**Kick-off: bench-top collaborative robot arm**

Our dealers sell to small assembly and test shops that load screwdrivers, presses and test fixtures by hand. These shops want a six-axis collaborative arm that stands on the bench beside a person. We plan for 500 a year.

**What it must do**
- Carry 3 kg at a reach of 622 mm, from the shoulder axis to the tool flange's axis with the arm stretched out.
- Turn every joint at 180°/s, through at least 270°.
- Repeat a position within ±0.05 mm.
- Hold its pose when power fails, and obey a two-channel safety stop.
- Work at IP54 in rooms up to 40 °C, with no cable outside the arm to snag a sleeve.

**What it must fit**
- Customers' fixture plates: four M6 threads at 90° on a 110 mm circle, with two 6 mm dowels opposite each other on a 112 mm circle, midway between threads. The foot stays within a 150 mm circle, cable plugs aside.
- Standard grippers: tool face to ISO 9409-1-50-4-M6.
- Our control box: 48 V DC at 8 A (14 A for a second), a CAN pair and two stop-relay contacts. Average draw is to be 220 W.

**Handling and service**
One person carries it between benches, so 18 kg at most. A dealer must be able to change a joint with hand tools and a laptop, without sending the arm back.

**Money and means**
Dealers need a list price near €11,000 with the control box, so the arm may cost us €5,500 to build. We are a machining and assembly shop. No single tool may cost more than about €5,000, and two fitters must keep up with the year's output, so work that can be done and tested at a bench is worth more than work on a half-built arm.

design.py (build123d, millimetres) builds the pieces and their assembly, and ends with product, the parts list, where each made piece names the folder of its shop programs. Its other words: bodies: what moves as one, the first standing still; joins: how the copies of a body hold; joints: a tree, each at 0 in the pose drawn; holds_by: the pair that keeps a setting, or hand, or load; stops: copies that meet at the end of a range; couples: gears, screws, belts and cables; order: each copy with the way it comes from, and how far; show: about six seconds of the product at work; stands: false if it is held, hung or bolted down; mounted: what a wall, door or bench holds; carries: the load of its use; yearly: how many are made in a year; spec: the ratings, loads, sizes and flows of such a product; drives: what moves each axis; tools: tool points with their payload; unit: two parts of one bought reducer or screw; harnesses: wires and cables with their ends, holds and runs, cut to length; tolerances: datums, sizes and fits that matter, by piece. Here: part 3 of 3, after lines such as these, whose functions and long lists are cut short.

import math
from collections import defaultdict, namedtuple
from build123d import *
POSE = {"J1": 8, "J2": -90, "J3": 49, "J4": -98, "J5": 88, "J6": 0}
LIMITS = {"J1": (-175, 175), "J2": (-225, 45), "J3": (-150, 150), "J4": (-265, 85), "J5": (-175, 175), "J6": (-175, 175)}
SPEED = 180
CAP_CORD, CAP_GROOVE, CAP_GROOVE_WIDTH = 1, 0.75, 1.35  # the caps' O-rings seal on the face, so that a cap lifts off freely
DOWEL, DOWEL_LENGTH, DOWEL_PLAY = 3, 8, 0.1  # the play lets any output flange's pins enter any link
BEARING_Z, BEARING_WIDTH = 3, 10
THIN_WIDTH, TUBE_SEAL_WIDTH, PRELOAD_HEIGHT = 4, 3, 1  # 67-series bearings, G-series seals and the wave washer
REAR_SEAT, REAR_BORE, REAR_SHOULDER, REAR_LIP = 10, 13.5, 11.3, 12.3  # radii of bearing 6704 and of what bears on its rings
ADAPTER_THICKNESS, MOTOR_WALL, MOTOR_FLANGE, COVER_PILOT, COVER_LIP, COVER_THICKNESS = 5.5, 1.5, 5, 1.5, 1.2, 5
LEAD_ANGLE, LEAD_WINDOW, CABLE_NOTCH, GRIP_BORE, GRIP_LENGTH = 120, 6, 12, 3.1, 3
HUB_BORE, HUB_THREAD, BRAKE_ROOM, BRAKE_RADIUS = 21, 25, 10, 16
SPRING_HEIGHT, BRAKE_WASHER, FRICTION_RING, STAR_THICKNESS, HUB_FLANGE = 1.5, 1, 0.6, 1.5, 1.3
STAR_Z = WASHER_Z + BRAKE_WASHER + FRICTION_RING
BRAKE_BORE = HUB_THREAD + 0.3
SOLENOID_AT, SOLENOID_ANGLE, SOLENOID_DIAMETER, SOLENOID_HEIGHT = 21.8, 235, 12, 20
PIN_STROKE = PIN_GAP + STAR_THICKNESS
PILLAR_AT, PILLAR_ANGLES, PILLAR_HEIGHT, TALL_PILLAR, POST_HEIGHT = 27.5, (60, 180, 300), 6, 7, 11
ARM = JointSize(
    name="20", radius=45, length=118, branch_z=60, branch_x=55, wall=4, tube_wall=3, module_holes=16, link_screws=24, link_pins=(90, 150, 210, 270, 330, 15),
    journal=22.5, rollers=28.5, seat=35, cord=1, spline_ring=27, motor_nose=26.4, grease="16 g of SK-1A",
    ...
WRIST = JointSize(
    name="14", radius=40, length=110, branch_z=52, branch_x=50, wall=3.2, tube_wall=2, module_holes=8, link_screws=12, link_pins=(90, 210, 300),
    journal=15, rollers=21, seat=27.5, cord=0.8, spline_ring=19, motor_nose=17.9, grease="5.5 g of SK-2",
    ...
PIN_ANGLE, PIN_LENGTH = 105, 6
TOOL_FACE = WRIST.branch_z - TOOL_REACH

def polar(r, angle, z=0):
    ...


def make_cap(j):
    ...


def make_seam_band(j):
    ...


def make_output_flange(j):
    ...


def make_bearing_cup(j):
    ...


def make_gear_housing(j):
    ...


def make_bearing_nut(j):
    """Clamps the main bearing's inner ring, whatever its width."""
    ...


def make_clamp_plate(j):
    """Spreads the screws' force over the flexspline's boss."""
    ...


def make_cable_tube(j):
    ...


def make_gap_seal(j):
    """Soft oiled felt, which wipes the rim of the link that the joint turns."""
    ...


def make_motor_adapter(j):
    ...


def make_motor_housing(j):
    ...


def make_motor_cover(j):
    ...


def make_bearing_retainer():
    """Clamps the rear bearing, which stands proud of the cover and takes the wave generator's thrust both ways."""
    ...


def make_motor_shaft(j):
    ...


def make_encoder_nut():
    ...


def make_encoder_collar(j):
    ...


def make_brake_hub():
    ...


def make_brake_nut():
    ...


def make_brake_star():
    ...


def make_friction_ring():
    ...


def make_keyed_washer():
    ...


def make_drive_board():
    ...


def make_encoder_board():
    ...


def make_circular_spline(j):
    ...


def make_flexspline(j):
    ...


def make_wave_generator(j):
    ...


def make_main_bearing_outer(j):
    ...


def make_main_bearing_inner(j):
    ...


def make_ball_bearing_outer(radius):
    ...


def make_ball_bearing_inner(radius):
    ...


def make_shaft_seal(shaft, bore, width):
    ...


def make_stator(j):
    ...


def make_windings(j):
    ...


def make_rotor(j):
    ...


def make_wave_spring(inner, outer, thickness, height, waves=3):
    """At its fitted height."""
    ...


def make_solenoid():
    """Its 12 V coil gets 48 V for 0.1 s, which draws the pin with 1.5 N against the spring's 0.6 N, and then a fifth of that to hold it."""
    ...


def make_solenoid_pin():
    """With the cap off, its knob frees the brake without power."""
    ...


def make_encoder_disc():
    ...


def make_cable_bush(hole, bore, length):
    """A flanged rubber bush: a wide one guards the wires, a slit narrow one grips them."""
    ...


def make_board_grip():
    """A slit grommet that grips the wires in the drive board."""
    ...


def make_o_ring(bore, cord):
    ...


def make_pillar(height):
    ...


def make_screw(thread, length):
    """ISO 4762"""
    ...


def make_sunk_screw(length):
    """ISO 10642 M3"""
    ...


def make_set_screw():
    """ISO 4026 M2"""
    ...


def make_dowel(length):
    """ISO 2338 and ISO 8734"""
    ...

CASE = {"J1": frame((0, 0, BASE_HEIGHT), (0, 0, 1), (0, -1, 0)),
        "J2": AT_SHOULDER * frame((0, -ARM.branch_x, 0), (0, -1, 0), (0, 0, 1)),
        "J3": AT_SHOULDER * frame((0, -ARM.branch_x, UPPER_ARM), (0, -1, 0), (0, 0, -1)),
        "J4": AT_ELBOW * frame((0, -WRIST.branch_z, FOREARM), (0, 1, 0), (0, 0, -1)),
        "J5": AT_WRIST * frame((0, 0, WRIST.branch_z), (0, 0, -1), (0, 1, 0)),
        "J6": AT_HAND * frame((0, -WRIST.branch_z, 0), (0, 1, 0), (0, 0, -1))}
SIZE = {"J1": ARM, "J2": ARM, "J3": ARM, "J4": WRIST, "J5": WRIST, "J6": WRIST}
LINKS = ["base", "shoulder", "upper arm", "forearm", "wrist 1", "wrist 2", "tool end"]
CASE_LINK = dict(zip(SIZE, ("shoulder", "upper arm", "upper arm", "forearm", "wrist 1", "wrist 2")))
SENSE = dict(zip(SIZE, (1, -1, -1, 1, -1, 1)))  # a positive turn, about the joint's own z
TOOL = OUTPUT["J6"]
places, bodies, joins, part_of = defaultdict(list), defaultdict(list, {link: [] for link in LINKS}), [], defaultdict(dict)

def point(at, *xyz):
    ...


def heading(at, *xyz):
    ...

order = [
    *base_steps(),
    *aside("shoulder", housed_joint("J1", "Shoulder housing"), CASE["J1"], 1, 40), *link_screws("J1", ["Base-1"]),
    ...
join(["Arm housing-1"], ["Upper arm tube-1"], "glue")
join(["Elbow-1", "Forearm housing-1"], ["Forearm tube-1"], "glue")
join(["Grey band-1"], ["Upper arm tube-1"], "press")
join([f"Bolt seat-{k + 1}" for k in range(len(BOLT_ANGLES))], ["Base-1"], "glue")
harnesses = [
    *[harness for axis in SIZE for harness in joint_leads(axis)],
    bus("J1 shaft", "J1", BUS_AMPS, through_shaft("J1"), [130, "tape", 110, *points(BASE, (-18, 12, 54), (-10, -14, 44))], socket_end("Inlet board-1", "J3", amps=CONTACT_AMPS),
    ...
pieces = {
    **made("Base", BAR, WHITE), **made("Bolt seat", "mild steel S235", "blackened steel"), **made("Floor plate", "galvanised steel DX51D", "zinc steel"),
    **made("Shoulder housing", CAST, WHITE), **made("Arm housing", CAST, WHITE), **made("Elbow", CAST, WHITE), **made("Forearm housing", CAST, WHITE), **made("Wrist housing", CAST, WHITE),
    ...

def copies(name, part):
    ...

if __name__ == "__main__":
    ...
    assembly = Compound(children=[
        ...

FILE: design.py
        *copies("Cable tube 20", make_cable_tube(ARM)),  # Cable tube 20
        *copies("Motor adapter 20", make_motor_adapter(ARM)),  # Motor adapter 20
        *copies("Motor housing 20", make_motor_housing(ARM)),  # Motor housing 20
        *copies("Motor cover 20", make_motor_cover(ARM)),  # Motor cover 20
        *copies("Motor shaft 20", make_motor_shaft(ARM)),  # Motor shaft 20
        *copies("Circular spline 20", make_circular_spline(ARM)),  # Circular spline 20
        *copies("Flexspline 20", make_flexspline(ARM)),  # Flexspline 20
        *copies("Wave generator 20", make_wave_generator(ARM)),  # Wave generator 20
        *copies("Stator 20", make_stator(ARM)),  # Stator 20
        *copies("Windings 20", make_windings(ARM)),  # Windings 20
        *copies("Rotor 20", make_rotor(ARM)),  # Rotor 20
        *copies("Shaft seal 20", make_shaft_seal(ARM.front_seat, ARM.front_bore, THIN_WIDTH)),  # Shaft seal 20
        *copies("Tube seal 20", make_shaft_seal(ARM.tube, ARM.tube_seal, TUBE_SEAL_WIDTH)),  # Tube seal 20
        *copies("Encoder collar 20", make_encoder_collar(ARM)),  # Encoder collar 20
        *copies("Main bearing outer ring 20", make_main_bearing_outer(ARM)),  # Main bearing outer ring 20
        *copies("Main bearing inner ring 20", make_main_bearing_inner(ARM)),  # Main bearing inner ring 20
        *copies("Front bearing outer ring 20", make_ball_bearing_outer(ARM.front_bore)),  # Front bearing outer ring 20
        *copies("Front bearing inner ring 20", make_ball_bearing_inner(ARM.front_seat)),  # Front bearing inner ring 20
        *copies("Brake spring 20", make_wave_spring(BRAKE_BORE / 2, BRAKE_RADIUS, 0.5, SPRING_HEIGHT)),  # Brake spring 20
        *copies("Preload washer 20", make_wave_spring(ARM.web, ARM.front_bore - 0.1, 0.3, PRELOAD_HEIGHT, waves=4)),  # Preload washer 20
        *copies("Cable grip 20", make_cable_bush(ARM.tube_bore, GRIP_BORE / 2, GRIP_LENGTH)),  # Cable grip 20
        *copies("Cap O-ring 20", make_o_ring(ARM.o_ring, CAP_CORD)),  # Cap O-ring 20
        *copies("Bearing O-ring 20", make_o_ring(2 * ARM.bearing_ring, ARM.cord)),  # Bearing O-ring 20
        *copies("Spline O-ring 20", make_o_ring(2 * ARM.spline_ring, ARM.cord)),  # Spline O-ring 20
        *copies("Motor O-ring 20", make_o_ring(2 * ARM.nose_ring, ARM.cord)),  # Motor O-ring 20
        *copies("Cap 14", make_cap(WRIST)),  # Cap 14
        *copies("Seam band 14", make_seam_band(WRIST)),  # Seam band 14
        *copies("Gap seal 14", make_gap_seal(WRIST)),  # Gap seal 14
        *copies("Output flange 14", make_output_flange(WRIST)),  # Output flange 14
        *copies("Bearing cup 14", make_bearing_cup(WRIST)),  # Bearing cup 14
        *copies("Gear housing 14", make_gear_housing(WRIST)),  # Gear housing 14
        *copies("Bearing nut 14", make_bearing_nut(WRIST)),  # Bearing nut 14
        *copies("Clamp plate 14", make_clamp_plate(WRIST)),  # Clamp plate 14
        *copies("Cable tube 14", make_cable_tube(WRIST)),  # Cable tube 14
        *copies("Motor adapter 14", make_motor_adapter(WRIST)),  # Motor adapter 14
        *copies("Motor housing 14", make_motor_housing(WRIST)),  # Motor housing 14
        *copies("Motor cover 14", make_motor_cover(WRIST)),  # Motor cover 14
        *copies("Motor shaft 14", make_motor_shaft(WRIST)),  # Motor shaft 14
        *copies("Circular spline 14", make_circular_spline(WRIST)),  # Circular spline 14
        *copies("Flexspline 14", make_flexspline(WRIST)),  # Flexspline 14
        *copies("Wave generator 14", make_wave_generator(WRIST)),  # Wave generator 14
        *copies("Stator 14", make_stator(WRIST)),  # Stator 14
        *copies("Windings 14", make_windings(WRIST)),  # Windings 14
        *copies("Rotor 14", make_rotor(WRIST)),  # Rotor 14
        *copies("Shaft seal 14", make_shaft_seal(WRIST.front_seat, WRIST.front_bore, THIN_WIDTH)),  # Shaft seal 14
        *copies("Tube seal 14", make_shaft_seal(WRIST.tube, WRIST.tube_seal, TUBE_SEAL_WIDTH)),  # Tube seal 14
        *copies("Encoder collar 14", make_encoder_collar(WRIST)),  # Encoder collar 14
        *copies("Main bearing outer ring 14", make_main_bearing_outer(WRIST)),  # Main bearing outer ring 14
        *copies("Main bearing inner ring 14", make_main_bearing_inner(WRIST)),  # Main bearing inner ring 14
        *copies("Front bearing outer ring 14", make_ball_bearing_outer(WRIST.front_bore)),  # Front bearing outer ring 14
        *copies("Front bearing inner ring 14", make_ball_bearing_inner(WRIST.front_seat)),  # Front bearing inner ring 14
        *copies("Brake spring 14", make_wave_spring(BRAKE_BORE / 2, BRAKE_RADIUS, 0.3, SPRING_HEIGHT)),  # Brake spring 14
        *copies("Preload washer 14", make_wave_spring(WRIST.web, WRIST.front_bore - 0.1, 0.3, PRELOAD_HEIGHT, waves=4)),  # Preload washer 14
        *copies("Cable grip 14", make_cable_bush(WRIST.tube_bore, GRIP_BORE / 2, GRIP_LENGTH)),  # Cable grip 14
        *copies("Cap O-ring 14", make_o_ring(WRIST.o_ring, CAP_CORD)),  # Cap O-ring 14
        *copies("Bearing O-ring 14", make_o_ring(2 * WRIST.bearing_ring, WRIST.cord)),  # Bearing O-ring 14
        *copies("Spline O-ring 14", make_o_ring(2 * WRIST.spline_ring, WRIST.cord)),  # Spline O-ring 14
        *copies("Motor O-ring 14", make_o_ring(2 * WRIST.nose_ring, WRIST.cord)),  # Motor O-ring 14
        *copies("Brake hub", make_brake_hub()),  # Brake hub
        *copies("Brake nut", make_brake_nut()),  # Brake nut
        *copies("Brake star", make_brake_star()),  # Brake star
        *copies("Friction ring", make_friction_ring()),  # Friction ring
        *copies("Keyed washer", make_keyed_washer()),  # Keyed washer
        *copies("Encoder nut", make_encoder_nut()),  # Encoder nut
        *copies("Encoder disc", make_encoder_disc()),  # Encoder disc
        *copies("Set screw", make_set_screw()),  # Set screw
        *copies("Encoder board", make_encoder_board()),  # Encoder board
        *copies("Drive board", make_drive_board()),  # Drive board
        *copies("Brake solenoid", make_solenoid()),  # Brake solenoid
        *copies("Brake pin", make_solenoid_pin()),  # Brake pin
        *copies("Rear bearing outer ring", make_ball_bearing_outer(REAR_BORE)),  # Rear bearing outer ring
        *copies("Rear bearing inner ring", make_ball_bearing_inner(REAR_SEAT)),  # Rear bearing inner ring
        *copies("Bearing retainer", make_bearing_retainer()),  # Bearing retainer
        *copies("Board grip", make_board_grip()),  # Board grip
        *copies("Lead grommet", make_cable_bush(LEAD_WINDOW / 2, 2.3, MOTOR_WALL)),  # Lead grommet

        *copies("Pillar", make_pillar(PILLAR_HEIGHT)),  # Pillar
        *copies("Tall pillar", make_pillar(TALL_PILLAR)),  # Tall pillar
        *copies("Tie post", make_pillar(POST_HEIGHT)),  # Tie post
        *copies("Screw M2.5x5", make_screw(2.5, 5)),  # Screw M2.5x5
        *copies("Screw M2.5x8", make_screw(2.5, 8)),  # Screw M2.5x8
        *copies("Screw M3x10", make_screw(3, 10)),  # Screw M3x10
        *copies("Screw M3x14", make_screw(3, 14)),  # Screw M3x14
        *copies("Screw M3x16", make_screw(3, 16)),  # Screw M3x16
        *copies("Screw M3x20", make_screw(3, 20)),  # Screw M3x20
        *copies("Screw M3x35", make_screw(3, 35)),  # Screw M3x35
        *copies("Screw M3x40", make_screw(3, 40)),  # Screw M3x40
        *copies("Screw M4x12", make_screw(4, 12)),  # Screw M4x12
        *copies("Screw M5x14", make_screw(5, 14)),  # Screw M5x14
        *copies("Earth screw", make_screw(3, 4)),  # Earth screw
        *copies("Sunk screw M3x8", make_sunk_screw(8)),  # Sunk screw M3x8
        *copies("Sunk screw M3x12", make_sunk_screw(12)),  # Sunk screw M3x12
        *copies("Dowel", make_dowel(DOWEL_LENGTH)),  # Dowel
        *copies("Hardened pin", make_dowel(DOWEL_LENGTH)),  # Hardened pin
        *copies("Cross pin", make_dowel(PIN_LENGTH)),  # Cross pin
    ])

product = {
    "name": "Six-axis collaborative arm, 3 kg, 622 mm",
    "yearly": 500,
    "pieces": pieces,
    "bodies": bodies,
    "joins": joins,
    "joints": [
        *[{"name": axis, "type": "hinge", "on": LINKS[k], "moves": LINKS[k + 1], "at": point(CASE[axis], 0, 0, BEARING_Z + BEARING_WIDTH / 2), "axis": heading(CASE[axis], 0, 0, SENSE[axis]),
           "range": [limit - POSE[axis] for limit in LIMITS[axis]]} for k, axis in enumerate(SIZE)],
        *[{"name": f"{axis} rotor", "type": "hinge", "on": CASE_LINK[axis], "moves": f"{axis} rotor", "at": point(CASE[axis], 0, 0, j.stack_z), "axis": heading(CASE[axis], 0, 0, SENSE[axis])} for axis, j in SIZE.items()],
        *[{"name": f"{axis} brake pin", "type": "slide", "on": CASE_LINK[axis], "moves": f"{axis} brake pin", "at": point(CASE[axis], polar(SOLENOID_AT, SOLENOID_ANGLE, j.deck)),
           "axis": heading(CASE[axis], 0, 0, -1), "range": [0, PIN_STROKE], "holds_by": part_of[axis]["Solenoid"]} for axis, j in SIZE.items()],
        # The star slips on its hub when the pin catches it at speed: the nut sets this to 0.9 N m in the arm and 0.26 N m in the wrist.
        # That is 108 and 26 N m at the joint: over twice what the load asks, and under the gear's peak.
        *[{"name": f"{axis} brake slip", "type": "hinge", "on": f"{axis} rotor", "moves": f"{axis} brake star", "at": point(CASE[axis], 0, 0, j.hub_z + STAR_Z), "axis": heading(CASE[axis], 0, 0, 1),
           "holds_by": part_of[axis]["Friction ring"] + part_of[axis]["Brake star"]} for axis, j in SIZE.items()]],
    "stops": [{"joint": f"{axis} brake pin", "at": end, "between": part_of[axis]["Solenoid"]} for axis in SIZE for end in (0, PIN_STROKE)],
    # The motors of J1 and J2 ride on the links that they turn, so these rotors run with their joints.
    "couples": [{"follows": f"{axis} rotor", "drive": axis, "ratio": j.ratio if axis in ("J1", "J2") else -j.ratio, "between": part_of[axis]["Wave generator"] + part_of[axis]["Flexspline"], "unit": True} for axis, j in SIZE.items()],
    # The ratings are the gears', which bear 64 and 14 N m on average. Less 0.07 and 0.05 N m of seal drag and at 70 % efficiency, the motors give 61 and 14 N m without end.
    "drives": [{"joint": axis, "by": part_of[axis]["Stator"] + part_of[axis]["Rotor"], "rated": j.rated, "peak": j.peak, "speed": SPEED, "brake": True} for axis, j in SIZE.items()],
    "tools": [{"on": "Tool flange-1", "at": point(TOOL, 0, 0, TOOL_FACE), "payload_kg": 3}],
    "carries": [{"on": ["Tool flange-1"], "newtons": 30}],
    "harnesses": harnesses,
    "order": order,
    "show": [
        {"move": {"J1": -55, "J2": 20, "J3": 40, "J4": -11, "J5": 2}, "seconds": 1.1},
        {"move": {"J2": 38, "J3": 51, "J4": -40}, "seconds": 0.7},
        {"move": {"J2": 10, "J3": 35, "J4": 4}, "seconds": 0.7},
        {"move": {"J1": 60, "J6": -90}, "seconds": 1.2},
        {"move": {"J2": 45, "J3": 33, "J4": -29, "J6": 90}, "seconds": 1.6},
        {"move": {"J1": 20, "J2": 0, "J3": 15, "J4": 0, "J5": -80, "J6": 0}, "seconds": 1.1},
        {"move": {"J1": 0, "J3": 0, "J5": 0}, "seconds": 0.8}],
    "tolerances": {f"Output flange {j.name}": {"features": [{"at": [0, 0, BEARING_Z], "d": 2 * j.tube_seat, "size": "H7"}]} for j in (ARM, WRIST)},
    "stands": False,
    "mounted": ["Base-1"],
    "spec": {"grams": 15300, "volts": 48, "watts": 220, "ip": 54, "mates": [["Tool flange-1", "PCD 50"], ["Base-1", "PCD 110"]]},
}
